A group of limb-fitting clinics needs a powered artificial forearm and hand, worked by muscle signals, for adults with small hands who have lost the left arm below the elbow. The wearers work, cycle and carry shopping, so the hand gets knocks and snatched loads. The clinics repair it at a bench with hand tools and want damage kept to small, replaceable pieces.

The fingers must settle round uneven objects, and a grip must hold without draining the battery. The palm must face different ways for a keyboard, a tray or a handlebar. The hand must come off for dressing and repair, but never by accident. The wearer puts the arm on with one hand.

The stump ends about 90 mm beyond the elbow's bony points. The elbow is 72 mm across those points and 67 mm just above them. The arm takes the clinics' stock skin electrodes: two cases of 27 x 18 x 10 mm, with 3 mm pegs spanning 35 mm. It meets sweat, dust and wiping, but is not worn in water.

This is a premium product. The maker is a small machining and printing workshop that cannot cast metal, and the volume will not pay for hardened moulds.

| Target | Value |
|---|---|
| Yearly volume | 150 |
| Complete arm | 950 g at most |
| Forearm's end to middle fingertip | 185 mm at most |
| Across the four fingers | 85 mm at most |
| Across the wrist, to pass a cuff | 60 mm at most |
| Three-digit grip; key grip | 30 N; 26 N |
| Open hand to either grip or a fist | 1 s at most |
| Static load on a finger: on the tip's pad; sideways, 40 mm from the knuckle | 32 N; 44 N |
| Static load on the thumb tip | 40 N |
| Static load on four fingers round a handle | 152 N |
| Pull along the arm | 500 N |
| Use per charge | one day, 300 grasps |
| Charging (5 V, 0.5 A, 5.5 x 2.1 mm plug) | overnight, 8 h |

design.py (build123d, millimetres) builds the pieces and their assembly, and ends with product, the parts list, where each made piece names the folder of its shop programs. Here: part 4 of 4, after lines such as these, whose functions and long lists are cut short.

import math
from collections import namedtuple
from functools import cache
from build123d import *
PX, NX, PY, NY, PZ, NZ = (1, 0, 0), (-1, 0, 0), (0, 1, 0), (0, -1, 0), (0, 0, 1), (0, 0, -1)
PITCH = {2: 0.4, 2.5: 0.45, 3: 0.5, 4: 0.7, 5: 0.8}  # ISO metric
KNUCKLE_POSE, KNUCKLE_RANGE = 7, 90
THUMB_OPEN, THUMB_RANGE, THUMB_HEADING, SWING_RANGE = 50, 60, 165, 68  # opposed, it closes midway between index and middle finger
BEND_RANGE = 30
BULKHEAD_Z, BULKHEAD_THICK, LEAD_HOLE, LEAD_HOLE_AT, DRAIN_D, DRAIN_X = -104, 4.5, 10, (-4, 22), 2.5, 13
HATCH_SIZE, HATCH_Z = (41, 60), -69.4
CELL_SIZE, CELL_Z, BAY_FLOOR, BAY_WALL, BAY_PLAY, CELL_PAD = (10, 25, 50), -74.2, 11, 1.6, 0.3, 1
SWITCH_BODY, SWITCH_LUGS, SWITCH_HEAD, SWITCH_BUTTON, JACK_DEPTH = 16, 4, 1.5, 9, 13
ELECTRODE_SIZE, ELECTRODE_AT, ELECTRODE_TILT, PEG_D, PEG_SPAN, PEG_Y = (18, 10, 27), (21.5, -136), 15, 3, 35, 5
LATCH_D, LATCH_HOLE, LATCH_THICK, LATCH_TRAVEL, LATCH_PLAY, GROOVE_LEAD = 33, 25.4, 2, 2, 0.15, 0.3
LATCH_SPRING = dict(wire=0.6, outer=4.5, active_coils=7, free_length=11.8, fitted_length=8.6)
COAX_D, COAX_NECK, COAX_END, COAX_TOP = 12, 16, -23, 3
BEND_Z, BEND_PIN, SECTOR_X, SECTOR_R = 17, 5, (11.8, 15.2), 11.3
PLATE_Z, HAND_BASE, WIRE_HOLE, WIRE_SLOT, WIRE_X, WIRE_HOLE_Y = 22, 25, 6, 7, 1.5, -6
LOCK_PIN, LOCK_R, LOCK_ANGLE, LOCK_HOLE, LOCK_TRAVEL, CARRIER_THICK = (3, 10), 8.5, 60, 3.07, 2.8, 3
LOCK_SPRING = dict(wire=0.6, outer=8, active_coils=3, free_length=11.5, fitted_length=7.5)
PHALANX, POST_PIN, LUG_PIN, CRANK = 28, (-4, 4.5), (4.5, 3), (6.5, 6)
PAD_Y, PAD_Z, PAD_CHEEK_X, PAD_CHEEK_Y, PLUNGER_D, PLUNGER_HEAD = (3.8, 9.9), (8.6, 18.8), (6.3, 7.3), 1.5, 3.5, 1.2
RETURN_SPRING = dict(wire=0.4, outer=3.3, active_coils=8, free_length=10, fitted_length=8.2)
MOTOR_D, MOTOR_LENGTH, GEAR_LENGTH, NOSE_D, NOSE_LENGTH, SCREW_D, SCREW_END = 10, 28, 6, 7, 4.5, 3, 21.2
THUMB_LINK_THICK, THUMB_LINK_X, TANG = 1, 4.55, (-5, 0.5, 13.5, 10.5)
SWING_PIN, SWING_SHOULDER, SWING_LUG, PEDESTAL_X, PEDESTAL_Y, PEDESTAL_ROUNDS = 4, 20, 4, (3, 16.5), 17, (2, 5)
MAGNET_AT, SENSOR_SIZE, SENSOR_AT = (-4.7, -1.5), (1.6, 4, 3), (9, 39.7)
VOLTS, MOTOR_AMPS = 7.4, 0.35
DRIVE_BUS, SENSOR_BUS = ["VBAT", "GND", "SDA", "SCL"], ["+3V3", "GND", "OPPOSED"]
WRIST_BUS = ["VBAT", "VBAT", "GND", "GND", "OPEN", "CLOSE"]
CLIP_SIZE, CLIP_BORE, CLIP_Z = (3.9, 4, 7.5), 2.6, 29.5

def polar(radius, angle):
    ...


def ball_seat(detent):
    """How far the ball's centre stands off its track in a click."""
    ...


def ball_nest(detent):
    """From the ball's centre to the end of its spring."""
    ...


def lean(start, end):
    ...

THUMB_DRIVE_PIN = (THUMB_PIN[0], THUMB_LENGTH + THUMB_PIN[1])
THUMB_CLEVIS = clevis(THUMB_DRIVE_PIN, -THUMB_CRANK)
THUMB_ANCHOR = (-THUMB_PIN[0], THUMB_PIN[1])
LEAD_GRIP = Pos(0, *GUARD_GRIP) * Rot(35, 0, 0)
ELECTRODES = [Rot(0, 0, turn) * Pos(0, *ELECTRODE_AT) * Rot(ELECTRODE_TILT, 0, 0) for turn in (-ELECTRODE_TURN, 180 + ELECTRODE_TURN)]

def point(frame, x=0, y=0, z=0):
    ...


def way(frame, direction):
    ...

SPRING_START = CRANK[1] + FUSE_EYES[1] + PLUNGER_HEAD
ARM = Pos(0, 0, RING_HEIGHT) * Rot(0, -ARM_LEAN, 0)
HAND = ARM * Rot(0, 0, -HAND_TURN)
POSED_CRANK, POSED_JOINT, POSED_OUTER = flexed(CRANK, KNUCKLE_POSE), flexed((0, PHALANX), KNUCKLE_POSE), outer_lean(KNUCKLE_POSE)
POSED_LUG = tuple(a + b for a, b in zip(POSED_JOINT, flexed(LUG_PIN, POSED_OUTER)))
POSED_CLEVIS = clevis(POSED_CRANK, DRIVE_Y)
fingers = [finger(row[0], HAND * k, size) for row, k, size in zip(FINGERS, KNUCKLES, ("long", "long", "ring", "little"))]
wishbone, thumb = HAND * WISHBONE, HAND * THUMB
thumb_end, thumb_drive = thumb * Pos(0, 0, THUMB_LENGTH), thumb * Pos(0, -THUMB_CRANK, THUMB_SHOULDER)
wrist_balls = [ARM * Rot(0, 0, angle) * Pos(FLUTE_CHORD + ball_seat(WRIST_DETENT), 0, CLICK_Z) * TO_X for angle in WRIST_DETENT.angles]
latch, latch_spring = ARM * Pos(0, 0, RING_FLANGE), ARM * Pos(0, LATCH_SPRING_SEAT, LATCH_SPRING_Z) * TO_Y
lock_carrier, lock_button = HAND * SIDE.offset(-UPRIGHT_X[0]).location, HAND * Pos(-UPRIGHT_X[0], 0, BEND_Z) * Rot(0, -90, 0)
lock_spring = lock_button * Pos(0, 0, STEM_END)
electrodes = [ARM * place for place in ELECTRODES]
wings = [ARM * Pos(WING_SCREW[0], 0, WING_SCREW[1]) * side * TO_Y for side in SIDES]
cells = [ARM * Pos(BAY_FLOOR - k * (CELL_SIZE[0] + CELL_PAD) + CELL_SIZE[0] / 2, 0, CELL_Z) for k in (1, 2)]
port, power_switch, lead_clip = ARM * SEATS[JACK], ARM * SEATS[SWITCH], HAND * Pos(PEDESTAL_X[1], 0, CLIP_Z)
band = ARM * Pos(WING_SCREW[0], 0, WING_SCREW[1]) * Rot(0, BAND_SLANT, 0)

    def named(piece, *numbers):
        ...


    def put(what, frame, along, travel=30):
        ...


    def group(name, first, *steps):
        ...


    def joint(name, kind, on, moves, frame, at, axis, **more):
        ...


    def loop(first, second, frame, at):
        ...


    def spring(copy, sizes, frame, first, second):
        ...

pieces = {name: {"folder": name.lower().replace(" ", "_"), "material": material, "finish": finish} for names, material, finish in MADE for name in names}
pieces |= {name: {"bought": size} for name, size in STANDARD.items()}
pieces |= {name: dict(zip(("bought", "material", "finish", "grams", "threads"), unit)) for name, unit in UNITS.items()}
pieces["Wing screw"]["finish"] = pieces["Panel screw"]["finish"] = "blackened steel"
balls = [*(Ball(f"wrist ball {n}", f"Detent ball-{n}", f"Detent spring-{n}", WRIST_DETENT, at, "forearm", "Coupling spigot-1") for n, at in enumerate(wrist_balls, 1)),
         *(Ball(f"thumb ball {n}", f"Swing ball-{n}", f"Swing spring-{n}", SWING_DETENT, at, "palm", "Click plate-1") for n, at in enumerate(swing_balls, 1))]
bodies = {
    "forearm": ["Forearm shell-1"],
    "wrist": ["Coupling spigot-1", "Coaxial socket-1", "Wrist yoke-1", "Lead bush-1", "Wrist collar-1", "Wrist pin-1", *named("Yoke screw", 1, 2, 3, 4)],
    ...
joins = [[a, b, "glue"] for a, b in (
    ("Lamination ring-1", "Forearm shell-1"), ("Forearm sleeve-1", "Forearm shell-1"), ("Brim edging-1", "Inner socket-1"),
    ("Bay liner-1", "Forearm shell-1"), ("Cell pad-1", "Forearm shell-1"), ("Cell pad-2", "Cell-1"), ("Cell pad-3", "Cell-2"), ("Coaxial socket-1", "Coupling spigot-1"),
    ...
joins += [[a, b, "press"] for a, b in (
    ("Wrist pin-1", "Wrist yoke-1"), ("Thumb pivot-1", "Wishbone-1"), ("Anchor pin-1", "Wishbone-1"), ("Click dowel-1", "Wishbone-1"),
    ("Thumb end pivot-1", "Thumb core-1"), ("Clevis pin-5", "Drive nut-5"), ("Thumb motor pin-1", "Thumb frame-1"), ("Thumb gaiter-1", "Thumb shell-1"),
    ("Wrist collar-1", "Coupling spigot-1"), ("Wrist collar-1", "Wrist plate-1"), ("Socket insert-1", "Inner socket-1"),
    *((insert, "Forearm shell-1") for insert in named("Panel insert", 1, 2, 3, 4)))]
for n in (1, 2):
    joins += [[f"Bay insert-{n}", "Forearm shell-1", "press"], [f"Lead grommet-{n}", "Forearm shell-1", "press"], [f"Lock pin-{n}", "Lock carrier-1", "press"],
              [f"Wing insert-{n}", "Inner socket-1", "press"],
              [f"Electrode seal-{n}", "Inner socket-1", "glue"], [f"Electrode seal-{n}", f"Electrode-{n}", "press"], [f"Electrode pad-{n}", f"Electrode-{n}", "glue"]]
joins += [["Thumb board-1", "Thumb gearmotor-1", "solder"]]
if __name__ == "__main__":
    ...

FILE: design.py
    # Thread locker secures every metal thread, and the inserts are melted in; neither is listed as a join
    joints = [
        joint("wrist rotation", "hinge", "forearm", "wrist", HAND, (0, 0, 0), PZ, holds_by=["Detent ball-1", "Coupling spigot-1"]),
        # While this button is held in, the hand pulls off along the wrist's axis; that move is no joint
        joint("hand release", "slide", "forearm", "latch", latch, (0, 0, -LATCH_THICK / 2), NY, range=[0, LATCH_TRAVEL]),
        joint("wrist lock", "slide", "wrist", "lock", lock_button, (0, 0, 0), NZ, range=[0, LOCK_TRAVEL]),
        joint("wrist bend", "hinge", "wrist", "palm", HAND, (0, 0, BEND_Z), NX, range=[-BEND_RANGE, BEND_RANGE], after={"wrist lock": LOCK_TRAVEL},
              holds_by=["Lock pin-1", "Wrist plate-1"], flexes="Wrist collar-1"),  # it turns on wrist pin and lock button; the collar only bends with it
        *(joint(ball.name + " lift", "slide", ball.on, ball.name, ball.place, (0, 0, 0), PZ, range=[0, ball.detent.ball / 2 - ball_seat(ball.detent) + 0.1]) for ball in balls),
        joint("thumb swing", "hinge", "palm", "wishbone", wishbone, (0, 0, 0), NZ, range=[0, SWING_RANGE], holds_by=["Swing ball-1", "Click plate-1"]),
        joint("thumb flexion", "hinge", "wishbone", "thumb", thumb, (0, 0, 0), NX, range=[0, THUMB_RANGE]),
        joint("thumb end joint", "hinge", "thumb", "thumb tip", thumb_end, (0, 0, 0), NX),
        *(joint(f"thumb link {n}", "hinge", "thumb tip", f"thumb link {n}", thumb, (side * THUMB_LINK_X, *THUMB_DRIVE_PIN), NX) for n, side in ((1, 1), (2, -1))),
        joint("thumb nut", "slide", "thumb", "thumb nut", thumb, (0, *THUMB_CLEVIS), PZ),
        joint("thumb fuse link", "hinge", "thumb nut", "thumb fuse link", thumb, (0, *THUMB_CLEVIS), NX),
        joint("thumb screw", "hinge", "thumb", "thumb screw", thumb_drive, (0, 0, 0), PZ),
        joint("band swivel", "hinge", "forearm", "band", band, (0, 0, 0), PY, slack=True)]  # it follows the upper arm
    loops = [*(loop(f"thumb link {n}", "wishbone", thumb, THUMB_ANCHOR) for n in (1, 2)), loop("thumb fuse link", "thumb tip", thumb, THUMB_DRIVE_PIN)]
    TURNS = -360 / PITCH[SCREW_D]
    couples = [{"follows": "thumb screw", "drive": "thumb nut", "ratio": TURNS, "between": ["Thumb lead screw-1", "Drive nut-5"]}]
    # On 7.4 V a motor runs 15,200 rpm free and gives 1.4 mNm without end, 5.5 at stall: 168 N and 16 mm/s through 8:1, 377 N and 6.3 mm/s through 20:1.
    # The ratings hold in mid-range, where the digits grip. No brake is fitted; the screws lock themselves and carry the payload without current
    drives = [{"joint": "thumb flexion", "by": ["Thumb gearmotor-1", "Thumb lead screw-1"], "rated": 0.7, "peak": 2.9, "speed": 50, "brake": True}]
    springs = [spring("Lock spring-1", LOCK_SPRING, lock_spring, "palm", "lock"), spring("Latch spring-1", LATCH_SPRING, latch_spring, "forearm", "latch"),
               *(spring(ball.spring, ball.detent.spring, ball.place * Pos(0, 0, ball_nest(ball.detent)), ball.name, ball.on) for ball in balls)]
    finger_steps, finger_groups = [], []
    outers = ["Long outer segment-1", "Long outer segment-2", "Ring outer segment-1", "Little outer segment-1"]
    for n, (f, outer) in enumerate(zip(fingers, outers), 1):
        a, b = 2 * n - 1, 2 * n
        mount, segment, motor, screw, nut = (f"{piece}-{n}" for piece in ("Knuckle mount", "First segment", "Finger gearmotor", "Finger lead screw", "Drive nut"))
        first, tip, link, fuse, slider, spindle = (f"{f.name} {part}" for part in ("first segment", "outer segment", "cross link", "fuse link", "nut", "screw"))
        bodies["palm"] += [mount, motor, f"Motor pin-{n}", f"Drive board-{n}", f"Link pin-{n}", *named("Bearing outer ring", a, b)]
        bodies |= {first: [segment, f"Finger pad-{n}", f"Spring plunger-{n}", f"Return spring-{n}", f"Drive pin-{n}", f"Pin clip-{n}",
                           *named("Pivot pin", a, b), *named("Bearing inner ring", a, b), f"Bearing spacer-{n}"],
                   tip: [outer, f"Tip pad-{n}", f"Lug pin-{n}"], link: [f"Cross link-{n}"], fuse: [f"Fuse link-{n}"],
                   slider: [nut, f"Clevis pin-{n}"], spindle: [screw]}
        for k in (a, b):  # the inner rings are a push fit on the pin, shut in between the segment's cheeks
            joins += [[f"Bearing outer ring-{k}", mount, "press"], [f"Bearing inner ring-{k}", f"Pivot pin-{a}", "press"],
                      [f"Pivot pin-{k}", segment, "press"], [f"Mount dowel-{k}", "Chassis-1", "press"]]
        joins += [[f"Link pin-{n}", mount, "press"], [f"Lug pin-{n}", outer, "press"], [f"Motor pin-{n}", mount, "press"],
                  [f"Clevis pin-{n}", nut, "press"], [f"Finger pad-{n}", segment, "glue"], [f"Tip pad-{n}", outer, "glue"], [f"Drive board-{n}", motor, "solder"]]
        joints += [joint(f"{f.name} knuckle", "hinge", "palm", first, f.knuckle, (0, 0, 0), NX, range=[-KNUCKLE_POSE, KNUCKLE_RANGE - KNUCKLE_POSE]),
                   joint(f"{f.name} middle joint", "hinge", first, tip, f.outer, (0, 0, 0), NX),
                   joint(link, "hinge", tip, link, f.knuckle, (0, *POSED_LUG), NX),
                   joint(slider, "slide", "palm", slider, f.knuckle, (0, *POSED_CLEVIS), PZ),
                   joint(fuse, "hinge", slider, fuse, f.knuckle, (0, *POSED_CLEVIS), NX),
                   joint(spindle, "hinge", "palm", spindle, f.drive, (0, 0, 0), PZ)]
        loops += [loop(link, "palm", f.knuckle, POST_PIN), loop(fuse, first, f.knuckle, POSED_CRANK)]
        couples.append({"follows": spindle, "drive": slider, "ratio": TURNS, "between": [screw, nut]})
        drives.append({"joint": f"{f.name} knuckle", "by": [motor, screw], "rated": 0.35, "peak": 1.4, "speed": 110, "brake": True})
        springs.append(spring(f"Return spring-{n}", RETURN_SPRING, f.first * Pos(0, CRANK[0], SPRING_START), first, first))
        along_link, outward = f.knuckle * Rot(-lean(POST_PIN, POSED_LUG), 0, 0), (f.outward, 0, 0)
        finger_groups += [
            group(first, f"Finger pad-{n}", put(f"Return spring-{n}", f.first, NZ), put(f"Spring plunger-{n}", f.first, NZ), put(segment, f.first, NY)),
            group(f.name, mount,
                  put([f"Bearing outer ring-{a}", f"Bearing inner ring-{a}"], f.knuckle, PX), put(f"Bearing spacer-{n}", f.knuckle, NX),
                  put([f"Bearing outer ring-{b}", f"Bearing inner ring-{b}"], f.knuckle, NX),
                  put(nut, f.knuckle, NZ, 45), put([motor, screw], f.knuckle, NZ), put(f"Motor pin-{n}", f.knuckle, PX), put(f"Drive board-{n}", f.knuckle, NY),
                  put(f"Fuse link-{n}", f.knuckle, PZ), put(f"Clevis pin-{n}", f.knuckle, PX),
                  put(f"Cross link-{n}", f.knuckle, PZ), put(f"Link pin-{n}", f.knuckle, PX), {"put": [f"@{first}"], "path": [way(along_link, (0, 0, 14)), way(f.first, (0, 0, 30))]},
                  put([f"Pivot pin-{a}", f"Drive pin-{n}"], f.knuckle, outward), put(f"Pin clip-{n}", f.first, PY), put(outer, f.outer, PZ),
                  put(f"Pivot pin-{b}", f.knuckle, outward), put(f"Lug pin-{n}", f.knuckle, PX), put(f"Tip pad-{n}", f.tip, PY))]
        finger_steps += [put(f"@{f.name}", HAND, NY, 50), put(named("Mount screw", a, b), HAND, NY)]

    order = [
        *finger_groups,
        group("wishbone", "Wishbone-1", put("Magnet-1", wishbone, NZ), put("Click dowel-1", wishbone, NZ), put("Click plate-1", wishbone, NZ)),

        group("thumb", "Thumb frame-1", put("Drive nut-5", thumb, NZ, 60), put(["Thumb gearmotor-1", "Thumb lead screw-1"], thumb, NZ, 55),
              put("Thumb motor pin-1", thumb, PX), put("Thumb board-1", thumb, NY), put("Board guard-1", thumb, NZ), put("Thumb fuse link-1", thumb, PZ), put("Clevis pin-5", thumb, PX),
              put("Thumb core-1", thumb, PZ), put("Thumb end pivot-1", thumb, PX), put("Thumb link-1", thumb, PX), put("Thumb link-2", thumb, NX),
              put("@wishbone", wishbone, PY), put(["Thumb pivot-1", "Anchor pin-1"], thumb, PX), put("Thumb shell-1", thumb, PZ, 60),
              put("Thumb drive pin-1", thumb, PX), put("Pin clip-5", thumb, PZ), put("Thumb tip-1", thumb, PZ), put("Thumb pad-1", thumb, PY)),
        group("wrist", "Wrist yoke-1", put("Coupling spigot-1", HAND, NZ), put(named("Yoke screw", 1, 2, 3, 4), HAND, PZ),
              put("Lead bush-1", HAND, PZ), put("Coaxial socket-1", HAND, NZ)),
        group("lock", "Lock carrier-1", put(named("Lock pin", 1, 2), HAND, PX)),
        group("hand", "Chassis-1", put(named("Mount dowel", *range(1, 9)), HAND, PY), put("Thumb sensor-1", HAND, PX), put("@thumb", HAND, PY), put("Swing screw-1", HAND, PZ),
              *(put(named(piece, 1, 2), HAND, NZ) for piece in ("Swing ball", "Swing spring", "Plug screw")),
              put("Wrist plate-1", HAND, NZ), put(named("Foot screw", 1, 2, 3), HAND, NZ), put(named("Standoff", 1, 2, 3), HAND, NY), *finger_steps,
              put("@wrist", HAND, NZ), put("Wrist pin-1", HAND, PX), {"put": ["@lock"], "path": [way(HAND, (LOCK_PIN[1] - CARRIER_THICK + 0.2, 0, 0)), way(HAND, (0, 35, 0))]},
              put("Main board-1", HAND, NY), put(named("Board screw", 1, 2, 3), HAND, NY), put("Lead clip-1", HAND, PX),
              put("Back cover-1", HAND, NY), put(named("Cover screw", 1, 2), HAND, PY),
              {"put": ["Palm cover-1"], "path": [way(HAND, (0, 7, 0)), way(HAND, (0, 18, -3)), way(thumb, (0, 0, 110))]}, put(named("Palm screw", 1, 2), HAND, PY, 15),
              put("Palm pad-1", HAND, PY, 15), put("Thumb gaiter-1", thumb, PZ, 110), put("Switch membrane-1", HAND, NY), put("Wrist collar-1", HAND, NZ, 40),
              put("Lock spring-1", HAND, NX), put("Lock button-1", HAND, NX)),
        group("socket", "Inner socket-1", put("Socket insert-1", ARM, PZ), *(put(f"Wing insert-{n}", wing, PZ) for n, wing in enumerate(wings, 1)),
              put("Brim edging-1", ARM, NZ), {"put": ["Elbow band-1"], "path": [way(ARM, (0, -3, 0)), way(band, (0, 0, -50))]},
              *(put(f"{piece}-{n}", place, PY) for n, place in enumerate(electrodes, 1) for piece in ("Electrode", "Electrode seal", "Electrode pad"))),
        group("ring", "Lamination ring-1", put("Coaxial plug-1", ARM, PZ), put("Lock ring-1", ARM, NZ),
              *(put(f"Detent {piece}-{n}", ball, PZ, 15) for n, ball in enumerate(wrist_balls, 1) for piece in ("ball", "spring", "screw")), put("Latch spring-1", ARM, PY),
              {"put": ["Release latch-1"], "path": [way(ARM, (0, 0, LATCH_THICK + 0.2)), way(ARM, (0, 50, 0))]}, put("Coupling plate-1", ARM, PZ),
              put(named("Coupling screw", *range(1, 7)), ARM, PZ)),
        {"put": ["Forearm shell-1"]}, put("Forearm sleeve-1", ARM, PZ, 170), put(named("Panel insert", 1, 2), ARM, NX), put(named("Panel insert", 3, 4), ARM, PX),
        put(named("Bay insert", 1, 2), ARM, NX), put("@socket", ARM, NZ, 140), put("Socket screw-1", ARM, PZ, 115),
        *(put(f"Wing bush-{n}", wing, PZ) for n, wing in enumerate(wings, 1)), put("Wing screw-1", wings[1], PZ), put("Band stud-1", wings[0], PZ), put("Stud screw-1", wings[0], PZ),
        *({"put": [f"Lead grommet-{n}"], "path": [way(ARM, move) for move in ((0, 0, 6), (-10, -side, 0), (-4, -5 * side, 0), (0, -16 * side, 0), (-30, 0, 0))]}
          for n, side in ((1, 1), (2, -1))),
        *(step for fitting, nut, seat, clear in (("Power switch-1", "Switch nut-1", power_switch, 20), ("Charging port-1", "Port nut-1", port, 12))
          for step in (put(fitting, seat, PZ), {"put": [nut], "path": [way(seat, (0, 0, -clear)), way(ARM, (0, 0, 50))]})),
        put("@ring", ARM, PZ),
        *(put(name, ARM, NX, 50) for name in ("Bay liner-1", "Cell pad-1", "Cell-1", "Cell pad-2", "Cell-2", "Cell pad-3", "Battery board-1")), put(named("Bay screw", 1, 2), ARM, NX),
        put("Battery panel-1", ARM, NX), put(named("Panel screw", 1, 2), ARM, NX), put("Front panel-1", ARM, PX), put(named("Panel screw", 3, 4), ARM, PX),
        put("@hand", HAND, PZ) | {"aside": {"Release latch-1": way(ARM, (0, -LATCH_TRAVEL, 0))}}]

    # Supply: two cells in series, 7.4 V, through the battery board's 2 A fuse, the power switch and the coaxial plug to the main board. The switch is the only stop.
    # Charge: 5 V, 0.5 A from a wall adapter at the port. The battery board steps it up to 8.4 V, under 0.3 A, balances the cells and watches their thermistors.
    # Five gearmotors, 0.35 A each (1.2 A at stall), with encoders: each soldered to its own board's bridge and counter, fed by a four-wire lead (VBAT, I2C)
    # from its own resettable fuse on the main board, which holds 0.5 A and trips at 1 A.
    # The main board keeps their sum under 2 A: the digits close together and squeeze in turn, and the screws keep each squeeze.
    # It measures VBAT: under 7 V it beeps, and under 6.6 V the hand only opens.
    # 3.3 V, under 50 mA: made on each board. Thumb sensor: main board J5. Two electrodes, on VBAT: through the coaxial plug to the main board's J6.
    COLOURS = {"VBAT": "red", "GND": "black", "SDA": "blue", "SCL": "yellow", "+3V3": "orange", "OPPOSED": "green", "OPEN": "white", "CLOSE": "grey"}

    def socket(board, ref):
        return {"board": board, "ref": ref}

    def end(on, by, frame, at, out, row=PX, **more):
        return {"on": on, "by": by, "at": point(frame, *at), "out": way(frame, out), "row": way(frame, row), **more}

    def fixed(by, on, frame, at, along):
        return {"by": by, "on": on, "at": point(frame, *at), "along": way(frame, along)}

    def cores(nets, size, start="a", finish="b", skip=0):
        return [[net, f"{start}.{k + skip}", f"{finish}.{k}", f"{size} {COLOURS[net]}"] for k, net in enumerate(nets, 1)]

    def loaded(wires, amps):
        return [[*wire, amps if wire[0] in ("VBAT", "GND") else 0.01] for wire in wires]

    def drive_wires(n):
        """Heavier cores for the supply, which leaves the main board through that drive's fuse."""
        wires = loaded(cores(DRIVE_BUS, POWER)[:2] + cores(DRIVE_BUS, FINE)[2:], MOTOR_AMPS)
        return [[f"FUSED{n}>VBAT", *wires[0][1:]], *wires[1:]]

    def lead(name, after, a, b, run, wires, **holds):
        return {"name": name, "after": after, "ends": {"a": a, "b": b}, "holds": holds, "runs": [["a", *run, "b"]], "wires": wires}

    FINE, POWER, MAIN, BY_LENGTH = "AWG30 silicone", "AWG28 silicone", "AWG26 silicone", {"keyed": "each lead reaches only its own socket"}
    plug_face = ARM * Rot(0, 0, 60) * Pos(0, 0, COAX_END)
    harnesses = [
        *(lead(f"{f.name.capitalize()} lead", "Board screw-1", socket("Main board-1", f"J{n}") | BY_LENGTH, socket(f"Drive board-{n}", "J1") | {"after": f"Mount screw-{2 * n}"},
               [length, point(HAND, x, -18, 76)], drive_wires(n))
          for n, (f, x, length) in enumerate(zip(fingers, (20, 7, -6, -19), (23, 22, 26, 30)), 1)),
        {"name": "Thumb lead", "after": "Board screw-1",
         "ends": {"a": socket("Main board-1", "J5"), "b": socket("Thumb board-1", "J1"),
                  "sensor": end("Thumb sensor-1", "lead", HAND * Pos(PEDESTAL_X[1], *SENSOR_AT), (SENSOR_SIZE[0] / 2 + 0.2, 0, -SENSOR_SIZE[2] / 2), NZ, PY, pitch=1)},
         "holds": {"edge": {"by": "Lead clip-1", "after": "Lead clip-1", "at": point(lead_clip, CLIP_BORE / 2), "along": way(HAND, PY)},
                   "heel": {"by": "Board guard-1", "at": point(thumb * LEAD_GRIP), "along": way(thumb * LEAD_GRIP, PZ)}},
         "runs": [["a", 27, point(HAND, 14, -15, 30), "edge"], ["edge", 16, "sensor"], ["edge", 52, point(HAND, 22, 13, 35), point(HAND, 17, 21, 32), "heel", 6, "b"]],
         "wires": drive_wires(5) + loaded(cores(SENSOR_BUS, FINE, finish="sensor", skip=len(DRIVE_BUS)), 0.01)},
        lead("Wrist lead", "Board screw-1", socket("Main board-1", "J6") | {"fitted_in_place": True},
             end("Coaxial socket-1", "lead", HAND, (WIRE_X, 0, COAX_TOP), PZ, pins={str(k + 1): point(HAND * Pos(WIRE_X, 0, 0), *polar(1, 60 * k), COAX_TOP) for k in range(6)}),
             [50, point(HAND, -1, -14, 28.5), point(HAND, WIRE_X, WIRE_HOLE_Y, PLATE_Z + 1), point(HAND, WIRE_X + 1, -1, 14)], loaded(cores(WRIST_BUS, POWER), 2.5 * MOTOR_AMPS)),
        {"name": "Supply lead", "after": "Port nut-1",
         "ends": {"board": socket("Battery board-1", "J1") | {"after": "Bay screw-1"}, "wrist": end("Coaxial plug-1", "JST PH 2", plug_face, (0, 0, 0), NZ),
                  "port": end("Charging port-1", "solder", port, (0, 0, -JACK_DEPTH), (-1, 0, -1), PY, pitch=4),
                  "switch": end("Power switch-1", "solder", power_switch, (0, 0, -SWITCH_BODY - SWITCH_LUGS), (-1, 0, -1), PY, pitch=5)},
         "holds": {"fork": {"at": point(ARM, -14, 0, -43), "along": way(ARM, (0.4, 0, 1))}},
         "runs": [["board", 15, "fork"], ["fork", 30, "port"], ["fork", 24, "switch"], ["fork", 36, "wrist"]],
         "wires": [["CHARGE", "port.1", "board.1", f"{MAIN} orange", 0.5], ["GND", "board.2", "port.2", f"{MAIN} black", 5 * MOTOR_AMPS],
                   ["GND", "port.2", "wrist.2", f"{MAIN} black", 5 * MOTOR_AMPS], ["VBAT", "board.3", "switch.1", f"{MAIN} red", 5 * MOTOR_AMPS],
                   ["VBAT", "switch.2", "wrist.1", f"{MAIN} red", 5 * MOTOR_AMPS]]},
        *(lead(f"Cell lead {n}", "Bay screw-1", end(f"Cell-{n}", "lead", cells[n - 1], (0, y, CELL_SIZE[2] / 2), PZ, PY, pitch=1.3),
               socket("Battery board-1", f"BT{n}") | {"keyed": "either cell takes either socket"}, [length],
               [[net, f"a.{k}", f"b.{k}", f"{MAIN} {colour}", amps]
                for k, (net, colour, amps) in enumerate(zip((*nets, "NTC", "GND"), ("red", "black", "white", "white"), (5 * MOTOR_AMPS, 5 * MOTOR_AMPS, 0.01, 0.01)), 1)])
          for n, y, length, nets in ((1, -5, 38, ("PACK", "TAP")), (2, 5, 28, ("TAP", "GND")))),
        *(lead(f"Electrode lead {n}", "Port nut-1", end(f"Electrode-{n}", "lead", ARM * ELECTRODES[n - 1], (-4 * side, 9.2, ELECTRODE_SIZE[2] / 2), PZ, pitch=1.3),
               end("Coaxial plug-1", "JST PH 3", plug_face, (0, 4.8 * side, 0), NZ, keyed="by the signal wire's colour"),
               [first, point(ARM, LEAD_HOLE_AT[0], side * LEAD_HOLE_AT[1], BULKHEAD_Z), "wall", second], loaded(cores(["VBAT", "GND"], MAIN) + cores(["VBAT", "GND", signal], FINE)[2:], 0.01),
               wall=fixed("tape", "Forearm shell-1", ARM, (-4, side * 25.6, HATCH_Z), (0, -0.12 * side, 1)))
          for n, side, signal, first, second in ((1, 1, "CLOSE", 62, 80), (2, -1, "OPEN", 62, 80)))]

    def pose(seconds, knuckles, flexion=0, swing=0, bend=0, turn=0, lock=0):
        return {"move": {f"{f.name} knuckle": angle for f, angle in zip(fingers, knuckles)}
                | {"thumb flexion": flexion, "thumb swing": swing, "wrist bend": bend, "wrist rotation": turn, "wrist lock": lock}, "seconds": seconds}

    OPEN, HALF, FIST, TURNED = (0, 0, 0, 0), (40, 40, 40, 40), (62, 62, 66, 70), -75
    product = {
        "name": "Bionic prosthetic forearm and hand, left, small",
        "yearly": 150,
        "pieces": pieces, "bodies": bodies, "joins": joins, "joints": joints, "loops": loops, "couples": couples, "springs": springs,
        "drives": drives, "order": order, "harnesses": harnesses,
        "stops": [*({"joint": "wrist bend", "at": at, "between": ["Wrist plate-1", "Wrist yoke-1"]} for at in (-BEND_RANGE, BEND_RANGE)),
                  {"joint": "wrist lock", "at": 0, "between": ["Lock carrier-1", "Wrist yoke-1"]},
                  {"joint": "wrist lock", "at": LOCK_TRAVEL, "between": ["Lock button-1", "Wrist plate-1"]},
                  *({"joint": "hand release", "at": at, "between": ["Release latch-1", "Lamination ring-1"]} for at in (0, LATCH_TRAVEL)),
                  *({"joint": "thumb swing", "at": at, "between": ["Wishbone-1", "Chassis-1"]} for at in (0, SWING_RANGE)),
                  {"joint": "thumb flexion", "at": 0, "between": ["Drive nut-5", "Thumb gearmotor-1"]},
                  *({"joint": f"{f.name} knuckle", "at": -KNUCKLE_POSE, "between": [f"{piece}-{n}", f"Knuckle mount-{n}"]}
                    for n, f in enumerate(fingers, 1) for piece in ("First segment", "Drive nut"))],
        "followers": [{"joint": ball.name + " lift", "between": [ball.copy, ball.track], "toward": -1} for ball in balls],
        "bends": [["Thumb gaiter-1", copy] for copy in ("Wishbone-1", "Board guard-1", *named("Thumb link", 1, 2))],
        "slings": [["Thumb gaiter-1", "palm", "thumb"]],
        "tools": [*({"on": f"Finger pad-{n}", "at": point(f.first, 0, PAD_Y[1], PAD_Z[1]), "payload_kg": 3.9} for n, f in enumerate(fingers, 1)),  # 152 N on a handle
                  {"on": "Thumb pad-1", "at": point(thumb_end, 0, 1, 16), "payload_kg": 2.65}],  # 26 N in the key grip
        "carries": [{"on": ["Chassis-1"], "newtons": 500, "way": way(HAND, NZ)}],
        "show": [pose(0.9, (28, 27, 72, 72), 37),  # three-digit grip
                 pose(0.9, OPEN, lock=LOCK_TRAVEL),
                 pose(0.9, OPEN, bend=-BEND_RANGE, turn=TURNED, lock=LOCK_TRAVEL),
                 pose(0.7, FIST, bend=-BEND_RANGE, turn=TURNED),
                 pose(0.7, FIST, 36, bend=-BEND_RANGE, turn=TURNED),  # power grip
                 pose(0.7, HALF, bend=-BEND_RANGE, turn=TURNED, lock=LOCK_TRAVEL),
                 pose(0.7, HALF, 0, SWING_RANGE, turn=TURNED, lock=LOCK_TRAVEL),
                 pose(1, HALF, 36, SWING_RANGE, turn=TURNED),  # key grip
                 pose(1, OPEN, 0, SWING_RANGE, turn=TURNED),
                 pose(0.7, OPEN)],
        "stands": False, "mounted": ["Inner socket-1"],
        "spec": {"grams": 860, "volts": 7.4,
                 "loads": [{"on": "Long outer segment-1", "newtons": 32, "way": way(fingers[0].tip, NY), "at": point(fingers[0].tip, 0, 0, 8)},
                           {"on": "Long outer segment-1", "newtons": 44, "way": way(fingers[0].outer, NX), "at": point(fingers[0].outer, 6, 0, 12)},
                           {"on": "Thumb tip-1", "newtons": 40, "way": way(thumb_end, NY), "at": point(thumb_end, 0, -6, 16)}]}}
